**Background**

A group of state technical colleges teaches students to build and fly small camera drones. Its training aircraft are worn out, and spares for them are no longer sold. The colleges will tender for a 3.5 inch FPV quadcopter frame, supplied with flight camera, video transmitter, radio receiver and flight board. Students add motors, propellers, antenna and battery.

**Goals**

- Carry a 14.8 V battery of up to 105 g and an action camera of up to 50 g.
- Let the flight camera be tilted by hand from 0 to 60 degrees and stay there in flight.
- After a crash that damages one corner, let a student restore it within ten minutes without unsoldering anything.
- Give access to the USB set-up port with every cover in place.
- Cost no more than €140 without electronics.

**Constraints**

- Volume: 400 a year.
- Mass with the supplied electronics: 130 g at most.
- Without propellers, it fits a case compartment of 160 x 160 x 50 mm.
- Propellers: 89 mm. Motors: four M2 screws on circles of 9 to 12 mm, 4.1 N of thrust each.
- Flight boards: M2 holes on 20 or 25.5 mm squares. Video transmitter: 28 mm square, M2 holes on a 20 mm square, 5 W.
- Flight camera: 19 mm wide, 14 mm high, M2 side threads.
- Action camera: two 3 mm fingers, 15 mm round, with an M5 thumb screw.
- Battery connector: XT60, 50 A in bursts, pulled by hand with up to 40 N.
- Full thrust presses the battery down with 6 N and the action camera with 3 N. A landing may put 10 N on one foot.
- Use is outdoors in dry weather, on grass and concrete, with constant vibration.
- Connectors and screws must be open-market types, so that spares can be tendered separately.

## Design

**What the propellers leave for the body**

The propellers fix the plan. The motors stand 122.5 mm apart across and 115 mm along, a diagonal of 168 mm. Front and rear discs are then 26 mm apart, so the body sets the limit. Each motor is 61.2 mm from the centre line and a propeller reaches 44.5 mm, which leaves 16.7 mm for half the nose. The camera cage is 14.7 mm from centre to outer face, so the tips pass it by about 2 mm. A wider cage would need longer arms.

Four cases matter: 4.1 N up on each arm, 6 N and 3 N down on the top, 40 N on the battery plug, and 10 N on one foot.

**One cross or four arms**

A cross routed in one piece needs the fewest screws, but one bent corner scraps all of it and the whole stack must come off. I use four separate arms, clamped between a bottom and a middle plate. One shape fits every corner.

Each arm has an outer screw and a forked root, which straddles one of the flight board's own screws. With the outer screw out and the board's screw slackened, the arm slides out. The motor moves to the new arm with its leads still soldered. The four roots bear on a central key, so a blow on one is shared.

**Arm material: stiffness against price**

The arm is 3 mm thick and 7.8 mm wide at the clamp. Thrust acts 56.5 mm from the outer screw, where the hole leaves 5.6 mm of width. The stress is 4.1 x 56.5 / (5.6 x 3² / 6) = 28 MPa. In 7075-T6 the arm yields near 75 N. The tip rises 4.1 x 56.5³ / (3 x 71,000 x 17.6) = 0.2 mm.

Phenolic laminate of the same section would bend about ten times as far. Carbon laminate 3.5 mm thick would be about as stiff and save some 7 g a set, but it is dear sheet in the piece that students will break most. The price aim decides for aluminium.

**Plates that must stay light**

The three plates and the key weigh about 27 g in laminate. In aluminium they would weigh about 42 g and take the aircraft to about 135 g, over the limit. The top plate and the key are phenolic, which is also cheaper than carbon, insulates and does not screen the receiver's aerial. The bottom and middle plates, which clamp the arms, are glass-epoxy.

Phenolic's strength is modest. Two arms at one end put 2 x 4.1 x 57.5 = 472 N mm across the two clamping plates. Midway between front and rear arms, holes and slots leave 41.2 mm of their widths, or 41.2 x 2² / 6 = 27.5 mm³ of section modulus, so the stress is about 17 MPa. A 10 N landing on the rear edge of one back foot bends the bottom plate beside its air window. If the strip on that side takes it all, the stress is 10 x 30.8 / 4.6 = 67 MPa. Both are below even phenolic's strength of roughly 100 MPa. A hard crash is another matter. An arm that yields at 75 N puts 75 x 57.5 / 27.5 = 157 MPa into the clamping plates, and it folds only at 1.5 times that load, or 235 MPa. Phenolic plates would break first, and then the whole stack would have to come off. Glass-epoxy bears roughly 340 MPa, insulates as well and lets radio through; it makes the two plates' 10 cm³ about 5 g heavier.

**A floor in two levels**

The middle plate runs on to the nose and the bottom plate to the tail. Neither is doubled over the full length, and the tail bay becomes 23 mm high against 18 mm in front. The tail needs it: the video unit lies under the battery plug's cradle, which starts 6.2 mm above the bottom plate. On a floor at the middle plate's level the two would collide.

The battery goes on top, on a rubber pad. A strap through two slots in the top plate has to hold it; the strap isn't in the model yet. Slung underneath, it would need legs longer than the pack is high, and the frame is already 44 mm high in a 50 mm compartment.

Six turned aluminium posts and two cage sides carry the top plate. Between its posts the 6 N load gives at most 6 x 40.2 / 4 = 60 N mm. Even if one side of the plate's long opening takes it all, on about 4 mm³, that is 15 MPa. The action camera's 3 N, between posts 24.5 mm apart, gives 3 x 24.5 / 4 = 18 N mm, or about 3 MPa if the nylon mount takes it all, on the 6 mm³ left where it is hollowed for the camera's fingers.

**Holding the camera without a tool**

A clamping screw would hold the tilt, but it needs a key. Instead a silicone damper in each cage side is squeezed 0.3 mm against the camera by a shoulder screw, which sets the squeeze by its length. A ring of 29 mm² presses with about 14 N a side. I estimate 70 N mm of friction in all. At six times its weight the 8 g camera gives 0.47 N; even at the lens face, 12.6 mm out, that is 6 N mm.

A second screw on each side runs in a curved slot, whose ends stop the tilt at 0 and 60 degrees. The pivot stands 10 mm over the middle plate and the camera's lower rear edge swings at 9.5 mm, so it clears by 0.5 mm.

**A plug that is pulled every flight**

Solder joints must not take 40 N. The XT60 lies in a cradle on the tail guard under a clamp, and each has a key that enters one of the plug's grips. Each key bears on 9.4 x 0.7 mm, so the pressure is 40 / 13.2 = 3 MPa. The load goes on to two tail posts 23 mm long and 3.6 mm thick. Loaded at mid-height, each sees 20 x 23 / 4 / 4.6 = 25 MPa.

**Twelve nylon shapes at 400 a year**

The fairings, rails, feet, action camera mount, antenna holder, tail guard and plug clamp are twelve different pieces. At an assumed €3,000 a mould, moulding would add €90 to each frame in the first year. I print them in PA12 powder, which needs no supports and allows hollow shells and undercuts.

Nylon creeps under a screw, so the feet and the action mount have split steel sleeves that take the preload. The pieces on the posts need no screws: the top plate squeezes an O-ring from 1 to 0.8 mm into a cone at the top of each rail and antenna holder sleeve, which centres the piece and holds it down. The plug clamp and the tail guard are held under the antenna holder.

The arms and plates are routed flat. The cage sides are milled from both sides, because the outer face has a bow and a bevel and the inner one has chamfered edges. The dampers and the lens cap are compression moulded.

**Bought parts and leads**

The flight board sits on silicone grommets, with its capacitor across the battery pads. The battery leads are 14 AWG. A twisted harness joins the board to the receiver above the plug, flat leads serve the video unit and the USB adapter, and the camera's coaxial lead hangs in a slack bow to allow for tilt. The adapter faces backwards at the tail, so set-up needs no cover removed. Screws have locking patches because of the vibration.

**Order of building and repair**

- Key, middle plate and slack stack screws go on the bottom plate; the arms slide in and are tightened.
- Tail posts and rear feet follow, then the camera with its cage, and the front feet.
- Next come the video unit, USB adapter and flight board, then the tail guard, battery plug, clamp and receiver.
- Rails, antenna holder and O-rings go on, then the top plate and the action mount, and eight screws close the frame.
- The battery pad follows, then the fairings, on two screws each, and the lens cap. With the fairings off, an iron reaches the motor pads.

**Check against the brief**

The model that follows has no motor plugs and no battery strap; it can't be released until they are worked out.

- Battery and action camera loads: met, at most 15 MPa in the top plate under the battery and about 3 MPa in the mount.
- Thrust: met, 28 MPa in the arm and about 17 MPa in the plates.
- Landing: met at 10 N, 67 MPa in the bottom plate.
- Plug pull: met, 3 MPa on the keys and 25 MPa in the posts; PA12 bears some 45 MPa, and 6061-T6 yields near 240 MPa.
- Burst current: met, 50 A on a plug rated 60 A peak.
- Propeller room: met, by about 2 mm at the cage.
- Compartment: met, about 142 x 137 x 44 mm as supplied, without an antenna. With one fitted it isn't shown; the longest that fits has to be worked out.
- Mass: about 120 g as modelled. My own budget was 101 g; the aluminium arms, the glass-epoxy clamping plates, the battery plug and the steel fasteners take the difference. It must be weighed again with the motor plugs and the strap.
- Camera tilt: range met; holding force to be tested.
- Motor, board, camera and video unit fits: met, with slots for circles of 9 to 12 mm, holes on both board squares and the video unit's, and 21 mm between the cage sides; a board on the 20 mm square sits turned by 45 degrees.
- Action camera fit: met, with two 3.3 mm gaps, room for 15.2 mm round and an M5 nut.
- USB access: met.
- Corner repair: missed. An arm changes without unsoldering, a broken motor does not; the ten minutes are to be tested. A broken plate would take longer. Each motor needs a three-pole plug between its leads and the board, good for 50 / 4 = 12.5 A. Its place, its holding and the run of its leads have to be worked out, and the mass, with the strap's, must come out of the 10 g left, so under 2.5 g a corner.
- Video unit cooling: to be tested. I expect about 30 K over the air in flight.
- Grass, concrete and vibration: not shown; the feet's wear and the arms' ringing are to be tested.
- Open-market connectors and screws: met with XT60, JST SH, USB-C and M2 screws; the motor plugs are still to be chosen.
- Price: not costed; parts and work have to be priced against the €140 before release. Aluminium arms, plates without carbon, one arm shape and printing without moulds serve it.

Weak spots remain. With 12 g at its tip an arm rings near 210 Hz, which the motor passes at about 12,600 rpm, so vibration needs a flight test. The 18 mm bay is too low for a 19 x 19 mm camera. The lens face is level with the cage's front edge at 0 degrees, and its lower rim moves up to 1.7 mm ahead of that edge as the camera tilts. Between the arms, only the toes of the front feet reach further forward.

design.py (build123d, millimetres) builds the pieces and their assembly, and ends with product, the parts list, where each made piece names the folder of its shop programs. Its other words: bodies: what moves as one, the first standing still; joins: how the copies of a body hold; joints: a tree, each at 0 in the pose drawn; holds_by: the pair that keeps a setting, or hand, or load; loose: taken away before the rest moves; stops: copies that meet at the end of a range; cables: drawn only; order: each copy with the way it comes from, and how far; show: about six seconds of the product at work; bends: pressed aside as the other moves; carries: the load of its use; yearly: how many are made in a year; spec: the ratings, loads, sizes and flows of such a product; tools: tool points with their payload. Part 1 of 2:

FILE: design.py
"""3.5 inch freestyle FPV quadcopter frame. The nose points to -y;"right" is +x."""
import math

from build123d import *


# Outlines are lists of corners (x, y, radius); a "half" is mirrored about the centre line.

# ---- Levels
sole_t = 3.5  # the frame stands on its four feet, with the screw heads under it 1.5 off the ground
plate_t = 2
arm_t = 3  # in aluminium, nearly as stiff as 3.5 in carbon
stack_room = 18
edge_break = 0.3
print_play = 0.3  # between a printed piece and what it fits over
bottom_z = sole_t
arm_z = bottom_z + plate_t
middle_z = arm_z + arm_t
deck_z = middle_z + plate_t
top_z = deck_z + stack_room
roof_z = top_z + plate_t

# ---- M2 fasteners
m2, m2_pitch, m2_core, m2_clear = 2, 0.4, 1.6, 2.2
head_d, head_h, head_room = 3.8, 2, 4.2
low_head_h = 1.3
button_d, button_h = 3.5, 1.3  # ISO 7380
printed_clear, printed_head_room, button_room = m2 + print_play, head_d + print_play, button_d + print_play
limiter_d, limiter_l, slider_l = 3, 1.5, 3  # split steel sleeves that spring into printed holes and take the screws' preload
tap_depth, core_depth, tap_mouth = 5.6, 7.2, 2.3
lead_in = 0.3
nut_shank_d, nut_shank_h, nut_flange_d, nut_flange_h = 3.2, 1.6, 4.6, 1  # press nut; its shank is measured over the knurl
nut_hole, knurl_depth, knurl_teeth = 3, 0.2, 12
insert_d, insert_h = 3, 4
shoulder_d, shoulder_head_d, shoulder_thread = 3, 5, 3  # the camera's shoulder screws

# ---- Motor pattern and arms
wheelbase, motor_bearing = 168, 43.2
motor_x = wheelbase / 2 * math.cos(math.radians(motor_bearing))
motor_y = wheelbase / 2 * math.sin(math.radians(motor_bearing))
stack_pitch, small_stack_pitch = 25.5, 20  # flight stack standards, M2; the small one is turned 45 degrees, clear of the arms and the large one's screws
motor_circles, motor_slot_w, motor_hole_d = (9, 12), 2.1, 5.8  # 1404 to 1804 motors, 4 x M2
arm_angle = math.degrees(math.atan2(motor_y - stack_pitch / 2, motor_x - stack_pitch / 2))
# Stations along an arm, inward from its motor
stack_station = math.hypot(motor_x - stack_pitch / 2, motor_y - stack_pitch / 2)
clamp_station = stack_station - 9.5
root_station = stack_station + 5.5
root_w = 7.8
arm_side = [(4.6, 1.1, 1.1), (10.8, 2.8, 0.7), (7.2, 6.8, 1.5), (-5.4, 6.8, 2.5), (-9.6, 2.6, 2.5), (-50, root_w / 2, 0), (-root_station, root_w / 2, 0)]
key_d, key_play = 22, 0.1
pin_d, pin_l, pin_wall, pin_slot = 2.5, 5, 0.5, 0.3  # ISO 8752; one stands at each front arm's leading edge, and guides the arm in
pin_station, pin_gap, pin_turn = clamp_station - 1.8, 0.15, 35  # its slot faces forward and outward
dowel_x, dowel_d, dowel_l, dowel_tight, dowel_slip = 7, 2, 6, 1.95, 2.05  # two dowels in the key locate both plates

# ---- Posts and body screws (x, y)
post_d, post_edge, sleeve_d = 3.6, 0.15, 5.7
# The top plate bears on the posts. It squeezes an O-ring by a fifth into a cone in each sleeve, which centres the sleeve and holds it down
sleeve_bore, sleeve_gap = post_d + print_play, 0.6
sleeve_top = top_z - sleeve_gap
ring_bore, ring_cord, ring_squeezed, ring_seat_d = 3.5, 1, 0.8, 5.1
tail_post, middle_post, front_post = (10.75, 56.6), (9.7, 19.4), (12.25, -20.8)
cage_x = front_post[0]
cage_in, cage_out = 10.5, 14.7  # a cage side's inner and outer face
nose_screw = (cage_x, -52.1)
foot_screw, heel_screw = (cage_x, -50.5), (cage_x, -30.4)

# ---- Bottom plate: clamp and tail
tail_x, tail_y = 13.7, 60.8
bottom_half = [(11.7, -17.6, 4), (14.8, -20.3, 1.5), (14.4, -27.1, 2.6), (19.4, -27.1, 3), (25.8, -19, 4.2), (17.5, -11.3, 6), (17.5, 11.3, 6),
               (25.8, 19, 4.2), (20.5, 24.7, 4), (12.4, 26.5, 4), (12.4, 49, 3), (tail_x, 52, 3), (tail_x, tail_y, 1.5)]
bottom_window_half = [(0, 50.5, 2), (5.5, 48.3, 1), (5.5, 31.4, 1), (0, 29.6, 2)]  # lets air to the video unit
centre_hole_d = 6
video_pitch, video_y = 20, 38.6  # the bay takes 20 x 20 video units to 30 square, 6 high under the battery plug
bay_end = 53.8  # the tail guard, the rear feet and the USB adapter begin here

# ---- Middle plate: clamp and nose
nose_x, nose_y = 14.2, -56.5
toe = [(nose_x, -52, 3), (12.8, nose_y, 1), (7.2, nose_y, 1), (4.2, -53.4, 1.5)]
middle_half = [(5.5, 21.5, 2), (7.5, 23.5, 2), (24, 23.5, 4.2), (24, 15.5, 4), (22.2, 8, 8), (22.2, -8, 8), (24, -15.5, 4), (24, -23.5, 4.2), (nose_x, -23.5, 3), *toe]
nose_slot = [(4.4, -45.8, 0.8), (7.3, -45.2, 1.8), (7.3, -29, 1), (4.4, -27, 0.8)]
side_slot = [(16.6, 8, 0.8), (19.2, 5.5, 1), (19.2, -5.5, 1), (16.6, -8, 0.8)]  # for the motor leads' ties

# ---- Top plate and battery pad
pad_t = 1.5  # the two low screw heads lie just under its face
waist = [(12.4, 42.2, 1.5), (12.4, 34, 1.5), (14.1, 31.6, 1.5), (14.1, 21.4, 1), (19.4, 15.4, 0.4), (14.1, 10.4, 1)]
fork = [(10.5, -45, 3), (7.3, -38.2, 2), (7.1, -35.6, 0.8), (0, -34.4, 25)]
top_half = [(3.6, 54.3, 1.5), (6.15, 56.6, 0.8), (5.1, 57.7, 0.4), (9.3, 60.6, 3), (14.1, 60.3, 1.5), (14.1, 44.8, 1.5), *waist, (14.1, -7.6, 1.5),
            (19.5, -12.1, 0.4), (14.6, -18.1, 1), (14.6, -54.4, 2.1), (10.1, -54.4, 2), *fork]
slot_nose = [(2.9, 7.3, 1.5), (6.9, 0.7, 1.2), (6, -2.6, 0.9), (0, 3.1, 0.6)]
top_slot_half = [(0, 43.3, 0.8), (5.8, 49.7, 0.9), (6.9, 44.9, 1.5), (3.1, 41.2, 2), *slot_nose]
strap_window = [(9.2, 42, 0.8), (9.2, 31.7, 1), (5.8, 27.9, 0.8), (5.8, 38.3, 1)]
front_window_half = [(3.6, -10.1, 2), (7.4, -13.9, 1), (2, -20.8, 2)]
pad_half = [(0, -8.3, 2), (14.1, -3.2, 2.5), *waist[::-1], (14.1, 44.6, 0.8), (14.1, 45.9, 0.4), (3.1, 43.3, 3.2), *slot_nose]

# ---- Action camera mount: takes GoPro fingers, 3 wide and 15 round; that camera's M5 thumb screw draws on the nut in the right cheek
mount_t, prong_blend = 2.3, 1.2
mount_half = [(2, -21, 1.5), (4.9, -18.2, 0.8), (14.9, -18.2, 1.8), (14.9, -54.8, 2.4), (9.8, -54.8, 2.3), *fork]
prong_w, prong_gap, cheek_w, prong_bore, finger_room = 2.9, 3.3, 3.8, 5.3, 7.6
prong_axis = (-27, 8.4)  # (y, height over the top plate)
prong_crown = [(-23.6, 13.6, 1), (-30.6, 13.6, 1), (-33.6, 8.3, 1.5)]
m5, mount_nut_af, mount_nut_h, mount_nut_play = 5, 8, 2.5, 0.15  # ISO 4035
cheek_profile = [(-18.8, 1, 0), (-17.9, 7.5, 1.5), *prong_crown, (-35.2, 1, 0)]
prong_profile = [(-21.6, 1, 0), (-19.4, 8.5, 1.5), *prong_crown, (-34.4, 1, 0)]

# ---- Fairings: rows of y, deck height at the inner edge, then crease, ridge, shoulder and hem (x, z)
fairing_wall, fairing_x = 1.3, 14.6
fairing_rows = [(32.6, 31.2, (19.4, 29.8), (21.6, 26.2), (25.3, 23.4), (25.8, 18)),
                (24, 31.1, (20.1, 29.2), (21.9, 26.3), (26.3, 22.5), (26.8, 16.6)),
                (14, 30.9, (20.8, 28.7), (22.3, 26.3), (27.2, 21.3), (27.7, 15.3)),
                (3, 30.7, (21.3, 28.4), (22.8, 26.1), (27.6, 20.4), (28, 14.6)),
                (-9, 30.7, (21.3, 28.3), (22.8, 26), (27.2, 19.2), (27.5, 14.7)),
                (-19, 30.6, (20.6, 28.1), (22, 25.8), (25.7, 19.2), (25.8, 15.8)),
                (-27, 29.9, (19.8, 27.8), (21, 25.7), (23.4, 20.2), (23.2, 17.3)),
                (-35.2, 28.4, (18.8, 26.9), (19.6, 25.4), (20.7, 21.4), (19.9, 19))]
deck_hollow, flank_hollow, belly_drop = 0.08, 0.3, 1.2
fairing_edge = [(14.7, 22), (20.1, 15.4), (14.9, 10.1), (15.8, 7.6), (15.8, -8.3), (20.2, -12.1), (15.3, -18.1), (15.3, -25.8)]
# The tail is two scallops that meet in a point on the ridge; behind the fin the skirt is cut away
tail_inner, tail_point, tail_outer, tail_scallops = (14.7, 32.1), (21.7, 31.8), (26.2, 22.2), (0.2, -0.5)
skirt_cut = [(12.2, 12), (23.8, 21.8), (34, 21.8), (34, 12)]
# The nose is an intake: the deck is swept back over it, the cheek is raked, and the lower lip turns in to the body
nose_plan = [(15.3, -33.9, 0.5), (19.2, -34.9, 2), (22, -32.4, 0)]
intake_plan, intake_z, intake_lean = [(15.7, -24.6), (20.4, -30.9), (20.4, -38), (13, -38), (13, -24.6)], (22, 30.5), (-0.5, -0.3, -1)
cheek_rake = [(-31.4, 28), (-36, 28), (-36, 18.5)]
lip_plan = [(14, -36, 0), (14, -32, 0), (18, -32.8, 1.5), (21, -29, 0), (25, -29, 0), (25, -36, 0)]
floor_plan, floor_step = [(14, -36, 0), (14, -26.5, 0), (20, -26.5, 3), (25, -22, 0), (25, -36, 0)], 0.6  # the intake's floor lies so far under its lip
lip_root, lip_slope = (19, -33, 20.5), (-12, -9, 0)
rim_back = [(15.3, 22.9), (21.2, 15.4), (16.4, 10.2), (17, 7.6), (17, -7.9), (21.3, -12), (16.3, -18.4), (16.3, -24.6)]
rim_z, rim_stud = (28.2, 31.3), (16.8, 9.8, 29.9)
rim_fade = [(-17, 31.4), (-25, 31.4), (-25, 29.2)]
fin_plan = [(26, 15.9, 0), (30, 13.8, 0.8), (34.2, -5.4, 3), (25, -18.6, 0)]
fin_root, fin_droop, fin_t = (27.7, 16.5), 28, 1.9
vent_first, vent_step, vent_count, vent_lean = (24.7, 13.7, 23.9), (0.25, -4.4, -0.05), 3, 41
vent = [(-2.7, 1.7, 0.3), (2.9, 0, 0.3), (2.9, -1.7, 0.3), (-2.7, 0, 0.3)]
gill_at, gill_size, gill_turn = (23.8, -16.6, 23.2), (3.2, 1.1), 78

# ---- Side rails, which carry the fairings
fix_x, ear_d, ear_t = 17, 5.2, 2
front_fix_z, rear_fix_z = 22.5, 25.1
lug_front_y, lug_rear_y = -17.9, 26.5  # the outer faces of a fairing's lugs
ear_play = (slider_l - ear_t) / 2  # the rear ear locates the fairing; in the front one a sleeve slides to meet the lug
stud_room_w, stud_room_z = 3.4, 22.4  # arches in the bar over the stack screws
lug_w, lug_l, bar_t, heel_play = 6, 5, 2.4, 0.2  # the lugs' flat heels stop a fairing from swinging about its screws
lug_webs = [(0, -lug_w / 2, 2), (-1.5, 0, lug_w)]  # they join the lugs to the shell: corner (x, z) from the screw, and height

# ---- Camera cage, camera and cap
# The bay is too low for a 19 x 19 camera: it takes 14 mm nano cameras in their 19 mm adapter, with one M2 thread a side, or two along the lens
camera_w, camera_h, camera_back, camera_front = 19, 14, -7, 5.5
collar_d, collar_l, cover_t, seam_w = 16.6, 3, 1.6, 0.3  # the round lens holder, and the back cover
adapter_plan = [(2.8, -5, 1), (2.8, 5, 1), (-7, 3, 1), (-7, -3, 1)]  # a cheek of the adapter: along the lens, and up
# Two bright brackets of bent strip hook over the cover of the lead's plug, on top of the camera: the strip's outside (across, up), from hook to foot
bracket_path, bracket_t, bracket_l, bracket_at = [(1.7, 8.8), (1.7, 10.5), (5.7, 9.8), (5.7, camera_h / 2)], 0.6, 3.4, -0.6
pivot_y, pivot_z, camera_tilt, tilt_range = -42.6, 20.5, 10, (0, 60)  # the camera swings clear of both plates on its dampers
lens_d, lens_front = 14, 12.6
cage_nose = [(-53.6, deck_z, 0), (-55.9, 20, 40), (-54.6, top_z, 0)]  # the front edge bows forward
cage_profile = [*cage_nose, (-49.4, top_z, 0.5), (-48, 25, 1.8), (-35, 25, 3), (-28.2, 19, 2), (-28.2, deck_z, 0.5)]  # behind the front edge
cage_bow_z, cage_bow, cage_bevel = 23, 0.9, 0.8  # from this height down the outer face bows in toward the foot; a bevel runs down its front edge
lock_r = 5.2  # from the pivot screw back to the screw that runs in the damper's slot
tilt_sweep = tilt_range[1] - tilt_range[0]
damper_r, damper_lip, damper_plug, damper_squeeze = 3, 1, 2, 0.3
friction_r, lip_play = 3.4, 0.2  # only this ring presses on the camera: about 14 N a side, 70 N mm in all
damper_gap = cage_in - camera_w / 2
shoulder_l, damper_hole = damper_gap + damper_plug, shoulder_d + 0.1
cap_back, cap_front, cap_d, cap_band_d, cap_ring_d, cap_grip = 6.2, 14.5, 17, 18.2, 12.6, 0.3  # a transport cover, taken off for flight
cap_half, cap_edge = [(5, 9.3, 6), (9.5, 3, 2.5), (9.5, -4.2, 2.5), (3.8, -10.4, 2.5)], 0.4

# ---- Feet
foot_rim, foot_step = 1.1, (0.3, 1)  # the rear foot's rim, and the step along its top (in, down)
toe_cap_y, toe_t = -55, 2  # the front foot's rim ends here; its sole is so thick at the tip
front_foot_plan = [(15, -36, 1.5), (15, -52, 3), (13.8, -57.7, 1.2), (6.7, -57.7, 1), (4.2, -54.9, 0.4), (9.5, -47.5, 1.5), (9.5, -36, 1.5)]
skid_y = (-44, -39.5)  # behind the toe, the sole runs down to the floor like a ski
skid_window = [(-47.2, 7, 0.6), (-47.2, 3.5, 0.6), (-43.6, 1.6, 1.5), (-40.5, 1.6, 0.6), (-37.7, 7, 0.6)]
rear_foot_x, rear_foot_h = 8, 7.8

# ---- Antenna holder: half plans at its underside and top
holder_z = 21.8
holder_front = [(5.6, 59, 0), (7.4, 53.4, 0), (13.9, 53.4, 0), (13.9, 60.3, 0)]
holder_low, holder_high = (5.1, 69, 0), (10.7, 64, 0)
socket_d, socket_h, socket_bore, socket_blend, socket_floor = 5.6, 2.2, 3.6, 1, 2.6
grip_bore, grip_cord, grip_depth, grip_neck = 2.6, 1.2, 1.4, 4.2  # an O-ring in a keyhole slot grips antenna stems of 3 to 3.5
lead_way_w, lead_way_h = 2.4, 3  # for the antenna's lead and U.FL plug

# ---- Battery plug, shut in between the tail guard and the plug clamp
xt60_w, xt60_h, xt60_l, xt60_key, xt60_cups, xt60_cup_d, xt60_pitch = 15.5, 8.1, 16, 2.4, 4.2, 4.3, 7.2  # XT60, male
recess_w, recess_l, recess_from, recess_depth = 10, 5, 2, 0.7  # the grips in its two broad faces
guard_ear_z, cradle_wall, cradle_floor, clamp_t = 11.8, 1.2, 1, 1
clamp_z = holder_z - clamp_t
xt60_y, xt60_z = 46.6, clamp_z - xt60_h / 2
cradle_x = (xt60_w + print_play) / 2 + cradle_wall

# ---- Bought electronics
video_w, video_feet, video_h, video_fin_h, video_fin_l = 28, 0.8, 4.5, 3.5, 14
video_socket_y, video_socket_z, antenna_socket, coax_socket = 45.2, 3.3, (-12, 42), (11, 42)
coax_plug_size = (3, 5, 2)
usb_w, usb_h, usb_l, usb_z = 8.94, 3.26, 7, 8.4  # USB-C receptacle
adapter_w, adapter_back, adapter_h, adapter_bezel = 15.3, 61, 5.8, (9.8, 4.6)
adapter_screw = (5.7, 57)
plug_w, plug_h, plug_l, plug_nose_h, plug_in, plug_grip, wire_pitch = 7, 2.8, 5, 2, 3.2, 0.04, 1  # JST SH, 6 ways
header_w, header_l, header_h = 8, 4.25, 2.9
receiver_w, receiver_l, receiver_t, receiver_y = 11, 13, 1, 44.1  # it lies on the plug clamp, with its socket's mouth under the long slot
aerial_y, aerial_size = 54.5, (2.6, 2.6, 4)  # its ceramic aerial, under the top plate's tail notch
fence_t, fence_h = 1, 1.2
board_w, board_t, board_hole = 32, 1.6, 3.4
grommet_d, grommet_foot, grommet_head, grommet_squeeze = 5, 2, 1.4, 0.3  # as fitted, and the squeeze at each end
grommet_z = deck_z + nut_flange_h
board_z = grommet_z + grommet_foot
board_top = board_z + board_t
board_socket, usb_header, video_header = (-2, -15.6), (-8.6, 0), (8.6, 0)  # their mouths: the first faces the nose, the others the tail
video_plug_at = (0, video_socket_y + plug_in, arm_z + video_socket_z)
board_plug_at = (board_socket[0], board_socket[1] + plug_in, board_top + header_h / 2)
usb_plug_at = (usb_header[0], usb_header[1] - plug_in, board_top + header_h / 2)
feed_plug_at = (video_header[0], video_header[1] - plug_in, board_top + header_h / 2)
receiver_plug_at = (0, receiver_y + plug_in, holder_z + receiver_t + header_h / 2)
power_pad, pad_h, power_lead_d = (3.4, 13.4), 0.3, 3.5  # 14 AWG silicone wire
capacitor_d, capacitor_l, capacitor_y, leg_d, leg_pitch = 8, 11.5, 10, 0.6, 3.5

ON_FLOOR = (Align.CENTER, Align.CENTER, Align.MIN)
QUADRANTS = [(1, 1), (-1, 1), (-1, -1), (1, -1)]


def outline(corners, plane=Plane.XY):
    """A face through the corners, each rounded to its radius."""
    with BuildSketch(plane) as face:
        with BuildLine():
            FilletPolyline([corner[:2] for corner in corners], radius=[corner[2] if len(corner) > 2 else 0 for corner in corners], close=True)
        make_face()
    return face.sketch


def whole(half):
    return half + [(-x, y, r) for x, y, r in reversed(half) if x]


def flipped(corners):
    return [(-x, y, r) for x, y, r in corners]


def pair(*spots):
    return [(side * x, y) for x, y in spots for side in (1, -1)]


def square(pitch, y=0):
    return [(sx * pitch / 2, y + sy * pitch / 2) for sx, sy in QUADRANTS]


def on_arms(station, aside=0):
    """The four places that lie so far inward from the motors, and so far aside of the arms' middles toward nose or tail."""
    x, y, _ = Vector(motor_x, motor_y) + Vector(-station, aside).rotate(Axis.Z, arm_angle)
    return [(sx * x, sy * y) for sx, sy in QUADRANTS]


def down(spots, z):
    return [Location((x, y, z)) for x, y in spots]


def up(spots, z):
    return [Location((x, y, z), (180, 0, 0)) for x, y in spots]


def across(x):
    """The upright plane along the body at x: sketches are (y, z), and extrude toward +x."""
    return Plane.YZ.offset(x)


def station(y):
    """The upright plane across the body at y: sketches are (x, z), and extrude toward the nose."""
    return Plane.XZ.offset(-y)


def tapped_hole(mouth):
    """A blind M2 hole under the plane, with its core drilling."""
    point = m2_core / 2 / math.tan(math.radians(59))
    with BuildPart() as hole:
        with BuildSketch(Plane.XZ):
            Polygon((0, 0), (0, -core_depth - point), (m2_core / 2, -core_depth), (m2_core / 2, -tap_depth), (m2 / 2, -tap_depth), (m2 / 2, (m2 - tap_mouth) / 2), (tap_mouth / 2, 0), align=None)
        revolve(axis=Axis.Z)
    return mouth * hole.part


# ---- Routed plates; each lies on z = 0

clamp_holes = on_arms(clamp_station) + square(stack_pitch)
small_stack_holes = [((x - y) / math.sqrt(2), (x + y) / math.sqrt(2)) for x, y in square(small_stack_pitch)]
video_screws, dowels = square(video_pitch, video_y), pair((dowel_x, 0))
guide_pins = on_arms(pin_station, (root_w + pin_d) / 2 + pin_gap)[2:]
arm_holes = {m2_clear: [(-clamp_station, 0)]}
key_holes = {dowel_tight: dowels}
bottom_holes = {dowel_slip: dowels, m2_clear: clamp_holes + video_screws + pair(adapter_screw, tail_post), pin_d: guide_pins, head_room: pair(middle_post) + small_stack_holes}
middle_holes = {dowel_slip: dowels, m2_clear: small_stack_holes + pair(middle_post, front_post, foot_screw, heel_screw), nut_hole: clamp_holes}
top_holes = {m2_clear: pair(tail_post, middle_post, front_post, nose_screw)}


def make_arm():
    """The root is forked: with the stack screw slack, the arm slides in between the plates up to the key, and takes its outer screw."""
    with BuildPart() as arm:
        with BuildSketch() as plan:
            add(outline(arm_side + [(x, -y, r) for x, y, r in reversed(arm_side)]))
            with Locations((-root_station, 0)):
                Circle(root_w / 2)
                SlotCenterToCenter(2 * (root_station - stack_station), m2_clear, mode=Mode.SUBTRACT)
            fillet(plan.vertices().group_by(Axis.X)[0], 0.6)
        extrude(amount=arm_t)
        chamfer(arm.edges().group_by(Axis.Z)[-1], edge_break)
        with BuildSketch():
            Circle(motor_hole_d / 2)
            with PolarLocations(sum(motor_circles) / 4, 4, start_angle=45):
                SlotCenterToCenter((motor_circles[1] - motor_circles[0]) / 2, motor_slot_w)
        extrude(amount=arm_t, mode=Mode.SUBTRACT)
        for d, spots in arm_holes.items():
            with Locations(spots):
                Hole(d / 2)
    return arm.part


def make_centre_key():
    """The four arm roots bear on it, so that they share a blow."""
    with BuildPart() as key:
        with BuildSketch() as plan:
            Circle(key_d / 2)
            with Locations(on_arms(root_station)):
                Circle(root_w / 2 + key_play, mode=Mode.SUBTRACT)
            fillet([v for v in plan.vertices() if abs(v.Y) > 1], 0.8)
            Circle(centre_hole_d / 2, mode=Mode.SUBTRACT)
        extrude(amount=arm_t)
        with Locations(dowels):
            Hole(dowel_tight / 2)
    return key.part


def make_bottom_plate():
    with BuildPart() as plate:
        with BuildSketch():
            add(outline(whole(bottom_half)))
            add(outline(whole(bottom_window_half)), mode=Mode.SUBTRACT)
            Circle(centre_hole_d / 2, mode=Mode.SUBTRACT)
        extrude(amount=plate_t)
        chamfer(plate.faces().sort_by(Axis.Z)[-1].outer_wire().edges(), edge_break)
        for d, spots in bottom_holes.items():
            with Locations(spots):
                Hole(d / 2)
    return plate.part


def make_middle_plate():
    with BuildPart() as plate:
        with BuildSketch():
            add(outline(whole(middle_half)))
            for slot in (nose_slot, flipped(nose_slot), side_slot, flipped(side_slot)):
                add(outline(slot), mode=Mode.SUBTRACT)
            Circle(centre_hole_d / 2, mode=Mode.SUBTRACT)
        extrude(amount=plate_t)
        chamfer(plate.faces().sort_by(Axis.Z)[-1].outer_wire().edges(), edge_break)
        for d, spots in middle_holes.items():
            with Locations(spots):
                Hole(d / 2)
    return plate.part


def make_top_plate():
    with BuildPart() as plate:
        with BuildSketch():
            add(outline(whole(top_half)))
            for window in (whole(top_slot_half), whole(front_window_half), strap_window, flipped(strap_window)):
                add(outline(window), mode=Mode.SUBTRACT)
        extrude(amount=plate_t)
        chamfer(plate.faces().sort_by(Axis.Z)[-1].outer_wire().edges(), edge_break)
        for d, spots in top_holes.items():
            with Locations(spots):
                Hole(d / 2)
    return plate.part


def make_battery_pad():
    with BuildPart() as pad:
        with BuildSketch():
            add(outline(whole(pad_half)))
            for window in (strap_window, flipped(strap_window)):
                add(outline(window), mode=Mode.SUBTRACT)
            with Locations(pair(middle_post)):
                Circle(head_room / 2, mode=Mode.SUBTRACT)
        extrude(amount=pad_t)
    return pad.part


# ---- Aluminium and silicone pieces

post_l, tail_post_l = stack_room, top_z - arm_z


def cage_taps(side):
    """Mouth and way out of a cage side's three tapped holes."""
    return [((side * x, y, z), (0, 0, way)) for (x, y), z, way in ((nose_screw, top_z, 1), (foot_screw, deck_z, -1), (heel_screw, deck_z, -1))]


def make_post(length=post_l):
    with BuildPart() as post:
        Cylinder(post_d / 2, length, align=ON_FLOOR)
        chamfer(post.edges().filter_by(GeomType.CIRCLE), post_edge)
        add(tapped_hole(Plane.XY.offset(length)), mode=Mode.SUBTRACT)
        add(tapped_hole(Plane.YX), mode=Mode.SUBTRACT)
    return post.part


def make_tail_post():
    return make_post(tail_post_l)


def teardrop(radius, plane):
    """The damper's outline: round the pivot, and round the lock screw's sweep."""
    reach = lock_r + radius
    half = math.radians(tilt_sweep / 2)
    with BuildSketch(plane) as drop:
        with BuildLine():
            CenterArc((0, 0), reach, -tilt_sweep / 2, tilt_sweep)
            for side in (1, -1):
                end = Vector(math.cos(half), side * math.sin(half))
                out = Vector(-math.sin(half), side * math.cos(half)) * radius
                RadiusArc(end * reach, end * lock_r + out, -side * radius)
                Line(end * lock_r + out, out)
            ThreePointArc(out, (-radius, 0), (out.X, -out.Y))
        make_face()
    return drop.sketch


def damper_plane(x, side):
    """At the pivot, with z outward and x along the middle of the lock screw's sweep."""
    return Plane((x, pivot_y, pivot_z), x_dir=Vector(0, 1, 0).rotate(Axis.X, -sum(tilt_range) / 2), z_dir=(side, 0, 0))


def make_right_cage_side():
    with BuildPart() as side:
        extrude(outline(cage_profile, across(cage_in)), amount=cage_out - cage_in, dir=(1, 0, 0))
        chamfer(side.edges().group_by(Axis.X)[0], edge_break)
        with BuildSketch(station(0)):
            with BuildLine():
                TangentArc((cage_out, cage_bow_z), (cage_out - cage_bow, deck_z), tangent=(0, -1))
                Polyline((cage_out - cage_bow, deck_z), (cage_out, deck_z), (cage_out, cage_bow_z))
            make_face()
        extrude(amount=60, mode=Mode.SUBTRACT)
        front = [edge for edge in side.edges() if edge.center().X > cage_x + 1 and edge.center().Y < cage_nose[0][0] and edge.bounding_box().size.Z > 0.01]
        chamfer(front, cage_bevel)
        extrude(teardrop(damper_r, damper_plane(cage_in, 1)), amount=cage_out - cage_in, dir=(1, 0, 0), mode=Mode.SUBTRACT)
        for mouth, way in cage_taps(1):
            add(tapped_hole(Plane(mouth, z_dir=way)), mode=Mode.SUBTRACT)
    return side.part


def make_left_cage_side():
    with BuildPart() as side:
        add(make_right_cage_side().mirror(Plane.YZ))
    return side.part


def make_camera_damper():
    """The plug, above z = 0, sits in the cage side; the ring on its lip is squeezed against the camera."""
    with BuildPart() as damper:
        extrude(teardrop(damper_r, Plane.XY), amount=damper_plug, dir=(0, 0, 1))
        extrude(teardrop(damper_r + damper_lip, Plane.XY), amount=damper_gap - lip_play, dir=(0, 0, -1))
        with BuildSketch():
            Circle(friction_r)
        extrude(amount=-damper_gap - damper_squeeze)
        with BuildSketch():
            Circle(damper_hole / 2)
            SlotArc(Edge.make_circle(lock_r, start_angle=-tilt_sweep / 2, end_angle=tilt_sweep / 2), damper_hole)
        extrude(amount=damper_plug, both=True, mode=Mode.SUBTRACT)
    return damper.part


def make_lens_cap():
    """Like the camera, it is built about the pivot and looks along +z."""
    flare, bore = cap_front - 4.5, lens_d / 2 + 0.15
    with BuildPart() as cap:
        extrude(outline(whole(cap_half), Plane.XY.offset(flare)), amount=cap_front - flare, dir=(0, 0, 1))
        fillet(cap.edges().group_by(Axis.Z)[-1], cap_edge)
        with Locations((0, 0, flare)):
            Cone(cap_d / 2 - 0.2, cap_d / 2 + 6, 5, align=ON_FLOOR, mode=Mode.INTERSECT)
        with Locations((0, 0, cap_back)):
            Cylinder(cap_d / 2, cap_front - cap_back - 2, align=ON_FLOOR)
            Cylinder(cap_band_d / 2, 2, align=ON_FLOOR)
            Cylinder(bore, lens_front - cap_back, align=ON_FLOOR, mode=Mode.SUBTRACT)
            Cone(bore + lead_in, bore, 0.5, align=ON_FLOOR, mode=Mode.SUBTRACT)
        # Three ribs are squeezed on the lens barrel, and let the air out between them
        with BuildSketch(Plane.XY.offset(cap_back + 1.5)):
            with PolarLocations(lens_d / 2 - cap_grip + 0.7, 3, start_angle=90):
                Circle(0.7)
        extrude(amount=lens_front - cap_back - 1.5)
        with Locations((0, cap_band_d / 2 - 0.3, cap_back + 1)):
            Sphere(0.6)
        # Sunk face with a ring
        with BuildSketch(Plane.XY.offset(cap_front)):
            add(outline(whole(cap_half)))
            offset(amount=-1.2)
        extrude(amount=-0.5, mode=Mode.SUBTRACT)
        with BuildSketch(Plane.XY.offset(cap_front)):
            Circle(cap_ring_d / 2 + 0.25)
            Circle(cap_ring_d / 2 - 0.25, mode=Mode.SUBTRACT)
        extrude(amount=-0.9, mode=Mode.SUBTRACT)
    return cap.part


# ---- Printed pieces

cheek_x = prong_w / 2 + prong_gap
mount_nut_seat = across(cheek_x + cheek_w - mount_nut_h).shift_origin((cheek_x + cheek_w - mount_nut_h, *prong_axis))


def post_way(spots, z):
    """The bores for posts, from z up to the sleeves' top, with a lead-in below and the O-ring's cone above."""
    with BuildPart() as bores:
        with Locations(down(spots, z)):
            Cylinder(sleeve_bore / 2, sleeve_top - z, align=ON_FLOOR)
            Cone(sleeve_bore / 2 + lead_in, sleeve_bore / 2, 0.5, align=ON_FLOOR)
        with Locations(up(spots, sleeve_top)):
            Cone(ring_seat_d / 2, sleeve_bore / 2, (ring_seat_d - sleeve_bore) / 2, align=ON_FLOOR)
    return bores.part


def make_action_mount():
    with BuildPart() as mount:
        extrude(outline(whole(mount_half)), amount=mount_t, dir=(0, 0, 1))
        fillet(mount.edges().group_by(Axis.Z)[-1], 0.6)
        for profile, x, width in ((prong_profile, -prong_w / 2, prong_w), (cheek_profile, cheek_x, cheek_w), (cheek_profile, -cheek_x - cheek_w, cheek_w)):
            prong = extrude(outline(profile, across(x)), amount=width, dir=(1, 0, 0), mode=Mode.PRIVATE)
            flanks = [edge for edge in prong.edges() if edge.bounding_box().size.X < 0.01 and edge.center().Z > mount_t]
            add(prong.fillet(0.6, flanks))
        with BuildSketch(station(cheek_profile[0][0] - 0.6)):
            with Locations(pair((cheek_x + cheek_w, mount_t))):
                Rectangle(2 * prong_blend, 2 * prong_blend)
            with Locations(pair((cheek_x + cheek_w + prong_blend, mount_t + prong_blend))):
                Circle(prong_blend, mode=Mode.SUBTRACT)
        extrude(amount=cheek_profile[0][0] - cheek_profile[-1][0] - 1.6)
        with BuildSketch(across(prong_w / 2), across(-cheek_x)):
            with Locations(prong_axis):
                Circle(finger_room)
        extrude(amount=prong_gap, mode=Mode.SUBTRACT)
        with BuildSketch(across(0)):
            with Locations(prong_axis):
                Circle(prong_bore / 2)
        extrude(amount=cheek_x + cheek_w, both=True, mode=Mode.SUBTRACT)
        with BuildSketch(mount_nut_seat):
            RegularPolygon((mount_nut_af + mount_nut_play) / 2, 6, major_radius=False)
        extrude(amount=mount_nut_h + prong_blend / 4, mode=Mode.SUBTRACT)
        with Locations([(x, y, mount_t) for x, y in pair(front_post, nose_screw)]):
            CounterBoreHole(limiter_d / 2, printed_head_room / 2, mount_t - limiter_l)
    return mount.part


def fairing_body(inset):
    """The fairing's skin, or a surface so far under it, filled in toward the body."""
    past = 2 * inset
    with BuildPart() as body:
        for y, edge_z, *folds in fairing_rows:
            skin = [Vector(fairing_x - 1 - past, edge_z + 0.2 + 0.3 * past), *map(Vector, folds)]
            inward = [(b - a).normalized().rotate(Axis.Z, -90) for a, b in zip(skin, skin[1:])]
            mitres = [(a + b) / (1 + a.dot(b)) for a, b in zip(inward[:1] + inward, inward + inward[-1:])]
            edge, crease, ridge, shoulder, hem = [point + mitre * inset for point, mitre in zip(skin, mitres)]
            hem -= Vector(0, past)
            with BuildSketch(station(y)):
                with BuildLine():
                    SagittaArc(edge, crease, -deck_hollow)
                    Line(crease, ridge)
                    SagittaArc(ridge, shoulder, -flank_hollow)
                    Polyline(shoulder, hem, (edge.X, hem.Y - belly_drop), edge)
                make_face()
        loft()
    return body.part


def make_right_fairing():
    flank = Plane(vent_first, x_dir=Vector(0, 0, -1).rotate(Axis.Y, -vent_lean), z_dir=Vector(1, 0, 0).rotate(Axis.Y, -vent_lean))
    with BuildPart() as fairing:
        add(fairing_body(0))
        # Raised rim along the top plate's zigzag, which fades toward the nose
        with BuildPart():
            rim_plan = [(fairing_x - 0.5, fairing_edge[0][1]), *rim_back, (fairing_x - 0.5, rim_back[-1][1])]
            extrude(outline(rim_plan, Plane.XY.offset(rim_z[0])), amount=rim_z[1] - rim_z[0], dir=(0, 0, 1))
            extrude(outline(rim_fade, across(0)), amount=40, dir=(1, 0, 0), mode=Mode.SUBTRACT)
        with Locations(rim_stud):
            Sphere(1.7)
        extrude(outline(skirt_cut, across(0)), amount=40, dir=(1, 0, 0), mode=Mode.SUBTRACT)
        # Drooping fin
        with BuildPart():
            extrude(outline(fin_plan), amount=30, dir=(0, 0, 1))
            with Locations(Location((fin_root[0], 0, fin_root[1]), (0, fin_droop, 0))):
                Box(30, 60, fin_t, align=(Align.CENTER, Align.CENTER, Align.MAX), mode=Mode.INTERSECT)
        # Hollow, and open below but for the intake's lip and floor
        with BuildPart(mode=Mode.SUBTRACT):
            add(fairing_body(fairing_wall))
            for plan, sunk in ((lip_plan, 0), (floor_plan, floor_step)):
                with BuildPart(mode=Mode.SUBTRACT):
                    extrude(outline(plan), amount=intake_z[1], dir=(0, 0, 1))
                    with Locations(Location(lip_root, lip_slope) * Pos(0, 0, -sunk)):
                        Box(30, 30, 10, align=(Align.CENTER, Align.CENTER, Align.MAX), mode=Mode.INTERSECT)
        # Plan, with the zigzag, the nose and the tail's scallops
        with BuildSketch():
            with BuildLine():
                corners = [(*corner, 0)[:3] for corner in (tail_inner, *fairing_edge[:-1], *nose_plan, (40, nose_plan[-1][1]), (40, tail_outer[1]), tail_outer)]
                FilletPolyline([corner[:2] for corner in corners], radius=[corner[2] for corner in corners[1:-1]])
                SagittaArc(tail_inner, tail_point, tail_scallops[0])
                SagittaArc(tail_point, tail_outer, tail_scallops[1])
            make_face()
        extrude(amount=40, dir=(0, 0, 1), mode=Mode.INTERSECT)
        lean = Vector(intake_lean) * (intake_z[1] - intake_z[0])
        extrude(outline(intake_plan, Plane.XY.offset(intake_z[1])), amount=lean.length, dir=lean.normalized(), mode=Mode.SUBTRACT)
        extrude(outline(cheek_rake, across(0)), amount=40, dir=(1, 0, 0), mode=Mode.SUBTRACT)
        # Two lugs, each with a brass insert: the front one on a shelf, the rear one under the deck
        seats = [(station(lug_front_y + lug_l), front_fix_z), (station(lug_rear_y), rear_fix_z)]
        with BuildPart() as lugs:
            for (plane, z), (web_x, web_z, web_h) in zip(seats, lug_webs):
                with BuildSketch(plane):
                    with Locations((fix_x, z)):
                        Rectangle(lug_w, lug_w)
                    with Locations((fix_x + web_x, z + web_z)):
                        Rectangle(2 * lug_w, web_h, align=Align.MIN)
                extrude(amount=lug_l)
            chamfer(lugs.edges().group_by(Axis.X)[0].filter_by(Axis.Z), lead_in)
            add(fairing_body(fairing_wall / 2), mode=Mode.INTERSECT)
        for plane, z in seats:
            with BuildSketch(plane):
                with Locations((fix_x, z)):
                    Circle(insert_d / 2)
            extrude(amount=lug_l, mode=Mode.SUBTRACT)
        with BuildSketch(station(lug_front_y - slider_l)):  # the front screw goes in through the intake
            with Locations((fix_x, front_fix_z)):
                Circle(button_room / 2)
        extrude(amount=20, mode=Mode.SUBTRACT)
        # Three slanted vents and the gill
        for k in range(vent_count):
            extrude(Pos(Vector(vent_step) * k) * outline(vent, flank), amount=2, both=True, mode=Mode.SUBTRACT)
        with BuildSketch(Plane(gill_at, x_dir=flank.x_dir, z_dir=flank.z_dir)):
            SlotOverall(*gill_size, rotation=gill_turn)
        extrude(amount=2, both=True, mode=Mode.SUBTRACT)
    return fairing.part


def make_left_fairing():
    with BuildPart() as fairing:
        add(make_right_fairing().mirror(Plane.YZ))
    return fairing.part


def make_right_rail():
    """Two sleeves for the posts, a bar between them, and two ears for the fairing."""
    heel_x = fix_x - lug_w / 2 - heel_play
    with BuildPart() as rail:
        low, high, end = front_fix_z - lug_w / 2, front_fix_z + lug_w / 2, lug_rear_y + ear_t
        bar = [(front_post[1], low), (middle_post[1] + 2, low), (end, rear_fix_z - lug_w / 2), (end, rear_fix_z + ear_d / 2),
               (middle_post[1], rear_fix_z + ear_d / 2), (middle_post[1] - 4, high), (front_post[1], high)]
        extrude(outline(bar, across(heel_x)), amount=bar_t, dir=(-1, 0, 0))
        with BuildSketch(across(heel_x)):
            with Locations(pair((stack_pitch / 2, stud_room_z - lug_w / 2))):
                SlotOverall(lug_w, stud_room_w, rotation=90)
        extrude(amount=-bar_t, mode=Mode.SUBTRACT)
        with Locations(down([middle_post, front_post], deck_z)):
            Cylinder(sleeve_d / 2, sleeve_top - deck_z, align=ON_FLOOR)
        ears = [(lug_front_y - ear_play, front_fix_z, limiter_d, [(front_post[0], 4.5), (front_post[0], -8)]),
                (lug_rear_y + ear_t, rear_fix_z, printed_clear, [(heel_x - 1, ear_d / 2), (heel_x - 1, -lug_w / 2)])]
        for y, z, hole, root in ears:
            with BuildSketch(station(y)):
                Polygon(*[(x, z + rise) for x, rise in root], (fix_x + 1, z - 2.3), (fix_x, z + ear_d / 2), align=None)
                with Locations((fix_x, z)):
                    Circle(ear_d / 2)
                    Circle(hole / 2, mode=Mode.SUBTRACT)
            extrude(amount=ear_t)
        add(post_way([middle_post, front_post], deck_z), mode=Mode.SUBTRACT)
    return rail.part


def make_left_rail():
    with BuildPart() as rail:
        add(make_right_rail().mirror(Plane.YZ))
    return rail.part


holder_foot, holder_brow = Vector(0, holder_low[1], holder_z), Vector(0, holder_high[1], sleeve_top)
holder_slope = Plane((holder_foot + holder_brow) / 2, x_dir=(-1, 0, 0), z_dir=(holder_brow - holder_foot).cross(Vector(1, 0, 0)))  # its y runs up the slope


def make_antenna_holder():
    brow, grip_d = holder_brow, grip_bore + 2 * grip_cord
    with BuildPart() as holder:
        loft([outline(whole([*holder_front, holder_low]), Plane.XY.offset(holder_z)), outline(whole([*holder_front, holder_high]), Plane.XY.offset(sleeve_top))], ruled=True)
        fillet([edge for edge in holder.edges() if edge.center().Y > 60 and edge.bounding_box().size.Z > 1], 0.8)
        # Lip along the top edge
        with BuildSketch(across(0)):
            Polygon((brow.Y - 2.4, brow.Z), (brow.Y, brow.Z), (brow.Y - 0.5, top_z + 0.7), (brow.Y - 1.4, top_z + 0.7), align=None)
        extrude(amount=holder_high[0] - 0.5, both=True)
        # Socket for the antenna's stem, blended into the slope
        with Locations(holder_slope):
            Cylinder(socket_d / 2, socket_h, align=ON_FLOOR)
        root, mouth = holder.edges(Select.LAST).filter_by(GeomType.CIRCLE).sort_by(Axis(holder_slope.origin, holder_slope.z_dir))
        fillet(root, socket_blend)
        fillet(mouth, 0.4)
        with Locations(holder_slope.offset(-socket_floor)):
            Cylinder(socket_bore / 2, socket_floor + socket_h, align=ON_FLOOR, mode=Mode.SUBTRACT)
        # The O-ring is pushed up its slot from the underside
        with BuildSketch(holder_slope.offset(-grip_depth)):
            Circle(grip_d / 2)
            Rectangle(grip_neck, 2 * grip_d, align=(Align.CENTER, Align.MAX))
        extrude(amount=grip_cord / 2 + 0.05, both=True, mode=Mode.SUBTRACT)
        with Locations((0, holder_front[0][1], holder_z)):
            Box(lead_way_w, holder_slope.origin.Y - holder_front[0][1], lead_way_h, align=(Align.CENTER, Align.MIN, Align.MIN), mode=Mode.SUBTRACT)
        add(post_way(pair(tail_post), holder_z), mode=Mode.SUBTRACT)
    return holder.part


def xt60_section(grow, plane=Plane.XY):
    """The battery plug's outline, so much larger all round; its bevelled end is the key."""
    x, y = xt60_w / 2 + grow, xt60_h / 2 + grow
    return outline([(x, y, 0.4), (xt60_key - x, y, 0), (-x, y - xt60_key, 0), (-x, xt60_key - y, 0), (xt60_key - x, -y, 0), (x, -y, 0.4)], plane)


def plug_key(face):
    """Stands on the plane, and enters one of the battery plug's grips: two of them take the pull and push of the pack's plug."""
    with BuildPart() as key:
        with BuildSketch(face.shift_origin((0, xt60_y + recess_from + recess_l / 2, face.origin.Z))):
            RectangleRounded(recess_w - 2 * print_play, recess_l - print_play, 0.5)
        extrude(amount=recess_depth)
    return key.part


def make_tail_guard():
    """Stands on the tail posts astride the USB adapter; the battery plug drops into its cradle."""
    inner, seat_z, rim_z = adapter_w / 2 + print_play, xt60_z - xt60_h / 2, clamp_z - 2 * print_play
    with BuildPart() as guard:
        ear = [(inner, bay_end, 0), (tail_x, bay_end, 1.5), (tail_x, tail_y, 1.5), (inner, tail_y, 0)]
        for corners in (ear, flipped(ear)):
            extrude(outline(corners, Plane.XY.offset(arm_z)), amount=guard_ear_z - arm_z, dir=(0, 0, 1))
        chamfer(guard.edges().group_by(Axis.Z)[-1], edge_break)
        with Locations(down(pair(tail_post), guard_ear_z - 1)):
            Cylinder(sleeve_d / 2 - 0.1, rim_z - guard_ear_z + 1, align=ON_FLOOR)
        with Locations((0, xt60_y, seat_z - cradle_floor)):
            Box(2 * cradle_x, tail_y - edge_break - xt60_y, rim_z - seat_z + cradle_floor, align=(Align.CENTER, Align.MIN, Align.MIN))
        # The cradle is open above, and follows the plug's bevel
        wall = cradle_x - cradle_wall
        cradle = [(wall, seat_z), (wall, rim_z - lead_in), (wall + lead_in, rim_z), (-wall - lead_in, rim_z), (-wall, rim_z - lead_in), (-wall, seat_z + xt60_key - print_play), (xt60_key - print_play - wall, seat_z)]
        extrude(outline(cradle, station(xt60_y)), amount=xt60_l, dir=(0, 1, 0), mode=Mode.SUBTRACT)
        add(plug_key(Plane.XY.offset(seat_z)))
        with Locations(up(pair(tail_post), arm_z)):
            CounterSinkHole(sleeve_bore / 2, sleeve_bore / 2 + lead_in, counter_sink_angle=60)
    return guard.part

def make_plug_clamp():
    """Lies on the battery plug under the antenna holder, so that the tail's O-rings press the plug into its cradle. The receiver lies between its fences."""
    half = [(cradle_x, xt60_y, 1), (cradle_x, bay_end - 2, 1), (tail_x, bay_end, 1.5), (tail_x, holder_front[-1][1], 1.5)]
    with BuildPart() as clamp:
        extrude(outline(whole(half)), amount=clamp_t, dir=(0, 0, 1))
        add(plug_key(Plane(Location((0, 0, 0), (180, 0, 0)))))
        with Locations(down(pair(((receiver_w + print_play + fence_t) / 2, xt60_y)), clamp_t)):
            Box(fence_t, bay_end - 1 - xt60_y, fence_h, align=(Align.CENTER, Align.MIN, Align.MIN))
        with Locations((0, receiver_y + receiver_l + print_play / 2, clamp_t)):
            Box(receiver_w - 2, fence_t, fence_h, align=(Align.CENTER, Align.MIN, Align.MIN))
        chamfer(clamp.edges().group_by(Axis.Z)[-1], lead_in)
        with Locations(up(pair(tail_post), 0)):
            CounterSinkHole(sleeve_bore / 2, sleeve_bore / 2 + lead_in, counter_sink_angle=90)
    return clamp.part


def make_right_front_foot():
    """Shoe on the middle plate's toe, which takes nose-down landings; its skid lies on z = 0."""
    tip, heel = front_foot_plan[2][1], front_foot_plan[0][1]
    side_view = [(tip - 1, deck_z), (tip - 1, middle_z - toe_t), (tip + 0.5, middle_z - toe_t, 1), (skid_y[0], 0, 4), (skid_y[1], 0, 2), (heel + 1, deck_z)]
    with BuildPart() as foot:
        extrude(outline(front_foot_plan), amount=deck_z, dir=(0, 0, 1))
        extrude(outline(side_view, across(0)), amount=2 * nose_x, dir=(1, 0, 0), mode=Mode.INTERSECT)
        extrude(outline(skid_window, across(0)), amount=2 * nose_x, dir=(1, 0, 0), mode=Mode.SUBTRACT)
        with BuildSketch(Plane.XY.offset(middle_z)):
            add(outline(whole(middle_half)))
            offset(amount=print_play)
            with Locations((0, toe_cap_y)):
                Rectangle(20, 20, align=Align.MIN)
        extrude(amount=plate_t, mode=Mode.SUBTRACT)
        with Locations(up([foot_screw], 0)):
            CounterBoreHole(limiter_d / 2, button_room / 2, middle_z - limiter_l)
    return foot.part


def make_left_front_foot():
    with BuildPart() as foot:
        add(make_right_front_foot().mirror(Plane.YZ))
    return foot.part


def make_right_rear_foot():
    """Shoe on the bottom plate's corner; its sole lies on z = 0."""
    x, y = tail_x + print_play, tail_y + print_play
    with BuildPart() as foot:
        for rim, height in ((foot_rim, rear_foot_h - foot_step[1]), (foot_rim - foot_step[0], rear_foot_h)):
            extrude(outline([(rear_foot_x, bay_end, 0.8), (x + rim, bay_end, 0.5), (x + rim, y + rim, 1.3 + rim), (rear_foot_x, y + rim, 0.5)]), amount=height, dir=(0, 0, 1))
        chamfer(foot.edges().group_by(Axis.Z)[0], edge_break)
        extrude(outline([(0, 0, 0), (x, 0, 0), (x, y, 1.5), (0, y, 0)], Plane.XY.offset(sole_t)), amount=rear_foot_h, dir=(0, 0, 1), mode=Mode.SUBTRACT)
        with Locations(up([tail_post], 0)):
            CounterBoreHole(limiter_d / 2, button_room / 2, sole_t - limiter_l)
    return foot.part


def make_left_rear_foot():
    with BuildPart() as foot:
        add(make_right_rear_foot().mirror(Plane.YZ))
    return foot.part


# ---- Bought units

def camera_sides(x):
    """The two pivot screws and the two lock screws in the camera's own frame, with z outward."""
    return [Location((side * x, 0, z), (0, side * 90, 0)) for z in (0, -lock_r) for side in (1, -1)]


def bracket_strip():
    with BuildSketch() as strip:
        with BuildLine():
            offset(FilletPolyline(bracket_path, radius=bracket_t + 0.1), amount=bracket_t, side=Side.RIGHT)
        make_face()
    return strip.sketch


def make_camera():
    """A square case with a ribbed back cover and a round lens holder, between the two cheeks of its adapter."""
    case_front = camera_front - collar_l
    with BuildPart() as camera:
        with BuildSketch(Plane.XY.offset(camera_back)):
            RectangleRounded(camera_h, camera_h, 1.2)
        extrude(amount=case_front - camera_back)
        chamfer(camera.edges().group_by(Axis.Z)[0], 0.6)
        with BuildSketch(Plane.XY.offset(camera_back + cover_t)):
            Rectangle(camera_w, camera_w)
            RectangleRounded(camera_h - 2 * seam_w, camera_h - 2 * seam_w, 1.2 - seam_w, mode=Mode.SUBTRACT)
        extrude(amount=seam_w, mode=Mode.SUBTRACT)
        with Locations([(x, 0, camera_back) for x, _ in pair((2.6, 0), (4.4, 0))]):
            Box(0.8, 10, 1.2, mode=Mode.SUBTRACT)
        for side in (1, -1):
            cheek = Plane((side * camera_h / 2 - side * seam_w, 0, 0), x_dir=(0, 0, 1), z_dir=(side, 0, 0))
            extrude(outline(adapter_plan, cheek), amount=(camera_w - camera_h) / 2 + seam_w, dir=(side, 0, 0))
        with Locations((0, 0, case_front)):
            Cylinder(collar_d / 2, collar_l, align=ON_FLOOR)
        chamfer(camera.edges().group_by(Axis.Z)[-1], 0.6)
        # The plug's cover, with a saddle under each bracket
        with BuildSketch(Plane.XY.offset(bracket_at)):
            saddle = [(x, y, 0) for x, y in bracket_path]
            add(outline(whole([(0, bracket_path[0][1], 0), saddle[0], *[(x, y, bracket_t + 0.1) for x, y in bracket_path[1:3]], saddle[3]])))
            add([bracket_strip(), bracket_strip().mirror(Plane.YZ)], mode=Mode.SUBTRACT)
        extrude(amount=bracket_l / 2 - 0.4, both=True)
        with Locations((0, 0, camera_front)):
            Cylinder(4.4, 1, align=ON_FLOOR)
        with Locations((0, 0, camera_front + 0.5)):
            Cylinder(lens_d / 2, lens_front - camera_front - 0.5, align=ON_FLOOR)
        chamfer(camera.edges().group_by(Axis.Z)[-1], 0.4)
        with Locations((0, 0, lens_front - 0.8)):
            Cone(4, 5.5, 0.8, align=ON_FLOOR, mode=Mode.SUBTRACT)
        with Locations(camera_sides(camera_w / 2)):
            Hole(m2 / 2, 4)
    return camera.part


def make_camera_bracket():
    """One piece serves both sides: it lies evenly about z = 0."""
    with BuildPart() as bracket:
        extrude(bracket_strip(), amount=bracket_l / 2, both=True)
    return bracket.part


def make_camera_lens():
    with BuildPart() as lens:
        with BuildSketch(Plane.XZ):
            with BuildLine():
                Polyline((0, lens_front - 0.05), (0, lens_front - 0.8), (4, lens_front - 0.8))
                RadiusArc((4, lens_front - 0.8), (0, lens_front - 0.05), -11.1)
            make_face()
        revolve(axis=Axis.Z)
    return lens.part


def make_video_unit():
    """A board in a finned case, on four tapped feet; air passes over, beside and under it."""
    front = video_y - video_w / 2
    with BuildPart() as unit:
        with BuildSketch(Plane.XY.offset(video_feet)):
            with Locations((0, video_y)):
                RectangleRounded(video_w, video_w, 2)
        extrude(amount=video_h - video_feet)
        with Locations(video_screws):
            Cylinder(2, video_feet, align=ON_FLOOR)
        with Locations(down(pair((8.8, front + 1 + video_fin_l / 2)), video_h)):
            with GridLocations(1.4, 0, 7, 1):
                Box(0.7, video_fin_l, video_fin_h, align=ON_FLOOR)
        # The harness socket, at the end of a well
        with Locations((0, video_socket_y, video_socket_z - header_h / 2)):
            Box(header_w, header_l, header_h, align=(Align.CENTER, Align.MIN, Align.MIN))
            Box(header_w - 0.4, 2 * plug_l, header_h, align=(Align.CENTER, Align.MAX, Align.MIN), mode=Mode.SUBTRACT)
        with Locations((0, video_socket_y + plug_in / 2, video_socket_z)):
            Box(plug_w, plug_in, plug_nose_h, mode=Mode.SUBTRACT)
        with Locations((*antenna_socket, video_h)):  # U.FL
            Cylinder(1, 1.25, align=ON_FLOOR)
        with Locations((*coax_socket, video_h)):
            Box(*coax_plug_size, mode=Mode.SUBTRACT)
        with Locations(up(video_screws, 0)):
            Hole(m2 / 2, 4)
    return unit.part


def make_coax_plug():
    width, length, height = coax_plug_size
    with BuildPart() as plug:
        Box(width + plug_grip, length + plug_grip, height)
        Cylinder(1.1, height, align=ON_FLOOR)
    return plug.part


def make_usb_adapter():
    """Brings the flight board's USB out at the tail."""
    with BuildPart() as adapter:
        with Locations((0, bay_end, 0)):
            Box(adapter_w, adapter_back - bay_end, adapter_h, align=(Align.CENTER, Align.MIN, Align.MIN))
        fillet(adapter.edges().filter_by(Axis.Z), 0.6)
        with BuildSketch(station(adapter_back)):
            with Locations((0, usb_z - arm_z)):
                Rectangle(*adapter_bezel)
        extrude(amount=0.3, mode=Mode.SUBTRACT)
        with BuildSketch(station(adapter_back)):
            with Locations((0, usb_z - arm_z)):
                SlotOverall(usb_w, usb_h)
        extrude(amount=usb_l - 0.2, mode=Mode.SUBTRACT)
        with Locations(up(pair(adapter_screw), 0)):
            Hole(m2 / 2, 4)
    return adapter.part


def make_usb_socket():
    with BuildPart() as socket:
        with BuildSketch():
            SlotOverall(usb_w, usb_h)
        extrude(amount=-usb_l)
        with BuildSketch():
            SlotOverall(usb_w - 0.6, usb_h - 0.6)
        extrude(amount=-6.2, mode=Mode.SUBTRACT)
        with Locations((0, 0, -6.2)):
            Box(6.7, 0.7, 4.4, align=ON_FLOOR)
    return socket.part


def make_flight_board():
    motor_pads = [(14.8, y) for y in (-7.5, -5, -2.5, 2.5, 5, 7.5)]
    with BuildPart() as board:
        with BuildSketch():
            RectangleRounded(board_w, board_w, 3)
            with Locations(square(stack_pitch)):
                Circle(board_hole / 2, mode=Mode.SUBTRACT)
        extrude(amount=board_t)
        # Above: processor, gyroscope, barometer, regulator's coil, three sockets, and the battery and motor pads; an iron reaches the motor pads with the fairings off
        sockets = [(*board_socket, 1), (*usb_header, -1), (*video_header, -1)]
        parts = [(0, -6.5, 7, 7, 1), (-7.5, -7.5, 3, 2.5, 0.9), (6, -13, 2, 2.5, 0.9), (7.5, -7.5, 4, 4, 2)]
        parts += [(x, y + way * header_l / 2, header_w, header_l, header_h) for x, y, way in sockets]
        parts += [(x, y, 4.4, 4.6, pad_h) for x, y in pair(power_pad)] + [(x, y, 2, 1.8, pad_h) for x, y in pair(*motor_pads)]
        for x, y, length, width, height in parts:
            with Locations((x, y, board_t)):
                Box(length, width, height, align=ON_FLOOR)
        with Locations(down([(x, y + way * plug_in / 2) for x, y, way in sockets], board_t + header_h / 2)):
            Box(plug_w, plug_in, plug_nose_h, mode=Mode.SUBTRACT)
        # Below: the transistors of four motor bridges
        with Locations((0, 0, -0.9)):
            with GridLocations(4.4, 4.4, 6, 4):
                Box(3.3, 3.3, 0.9, align=ON_FLOOR)
    return board.part


def make_receiver():
    """A board with its socket at the front and its aerial at the back; the socket's mouth is at y = 0."""
    with BuildPart() as receiver:
        with BuildSketch():
            RectangleRounded(receiver_w, receiver_l, 0.8, align=(Align.CENTER, Align.MIN))
        extrude(amount=receiver_t)
        for y, size in ((header_l / 2, (header_w, header_l, header_h)), (6.8, (8, 3.4, 0.9)), (aerial_y - receiver_y, aerial_size)):
            with Locations((0, y, receiver_t)):
                Box(*size, align=ON_FLOOR)
        with Locations((0, plug_in / 2, receiver_t + header_h / 2)):
            Box(plug_w, plug_in, plug_nose_h, mode=Mode.SUBTRACT)
    return receiver.part


def make_grommet():
    with BuildPart() as grommet:
        with Locations((0, 0, -grommet_squeeze)):
            Cylinder(grommet_d / 2, grommet_foot + board_t + grommet_head + 2 * grommet_squeeze, align=ON_FLOOR)
        with BuildSketch(Plane.XY.offset(grommet_foot)):
            Circle(grommet_d)
            Circle(board_hole / 2, mode=Mode.SUBTRACT)
        extrude(amount=board_t, mode=Mode.SUBTRACT)
        Hole(m2 / 2 + 0.03)
    return grommet.part


def make_harness_plug():
    """Its nose is at the origin and points to +y."""
    with BuildPart() as plug:
        Box(plug_w + plug_grip, plug_l, plug_nose_h + plug_grip, align=(Align.CENTER, Align.MAX, Align.CENTER))
        with Locations((0, -plug_l, 0)):
            Box(plug_w + plug_grip, plug_l - plug_in, plug_h, align=(Align.CENTER, Align.MIN, Align.CENTER))
        with Locations((0, -plug_l, plug_h / 2)):
            with GridLocations(1.6, 0, 3, 1):
                Box(0.5, 3.4, 1.9, mode=Mode.SUBTRACT)
    return plug.part


def make_battery_plug():
    """XT60, male: its back is on z = 0, its mouth above, its solder cups below."""
    with BuildPart() as plug:
        extrude(xt60_section(0), amount=xt60_l, dir=(0, 0, 1))
        extrude(xt60_section(-0.8, Plane.XY.offset(xt60_l)), amount=xt60_l / 2, dir=(0, 0, -1), mode=Mode.SUBTRACT)
        with Locations([(0, side * xt60_h / 2, recess_from) for side in (1, -1)]):
            Box(recess_w, 2 * recess_depth, recess_l, align=ON_FLOOR, mode=Mode.SUBTRACT)
        with Locations(down(pair((xt60_pitch / 2, 0)), -xt60_cups)):
            Cylinder(xt60_cup_d / 2, xt60_cups, align=ON_FLOOR)
            Cylinder(1.75, xt60_cups + xt60_l - 1, align=ON_FLOOR)
    return plug.part


def make_capacitor():
    """It lies on the board, with its legs bent down onto the battery pads."""
    r, bend = capacitor_d / 2, 1.6
    with BuildPart() as capacitor:
        with BuildSketch(station(0)):
            with Locations((0, r)):
                Circle(r)
        extrude(amount=capacitor_l)
        fillet(capacitor.edges().group_by(Axis.Y)[0], 0.6)
        for x in (-leg_pitch / 2, leg_pitch / 2):
            with BuildLine() as leg:
                FilletPolyline((x, 0, r), (x, bend, r), (x, bend, pad_h), radius=0.8)
            with BuildSketch(station(0)):
                with Locations((x, r)):
                    Circle(leg_d / 2)
            sweep(path=leg.wire())
    return capacitor.part


# ---- Standard parts

def make_cap_screw(length, height=head_h):
    with BuildPart() as screw:
        Cylinder(head_d / 2, height, align=ON_FLOOR)
        chamfer(screw.edges().group_by(Axis.Z)[-1], 0.2)
        with Locations((0, 0, -length)):
            Cylinder(m2 / 2, length, align=ON_FLOOR)
        with BuildSketch(Plane.XY.offset(height)):
            RegularPolygon(0.75, 6, major_radius=False)
        extrude(amount=-min(1.1, height - 0.4), mode=Mode.SUBTRACT)
    return screw.part
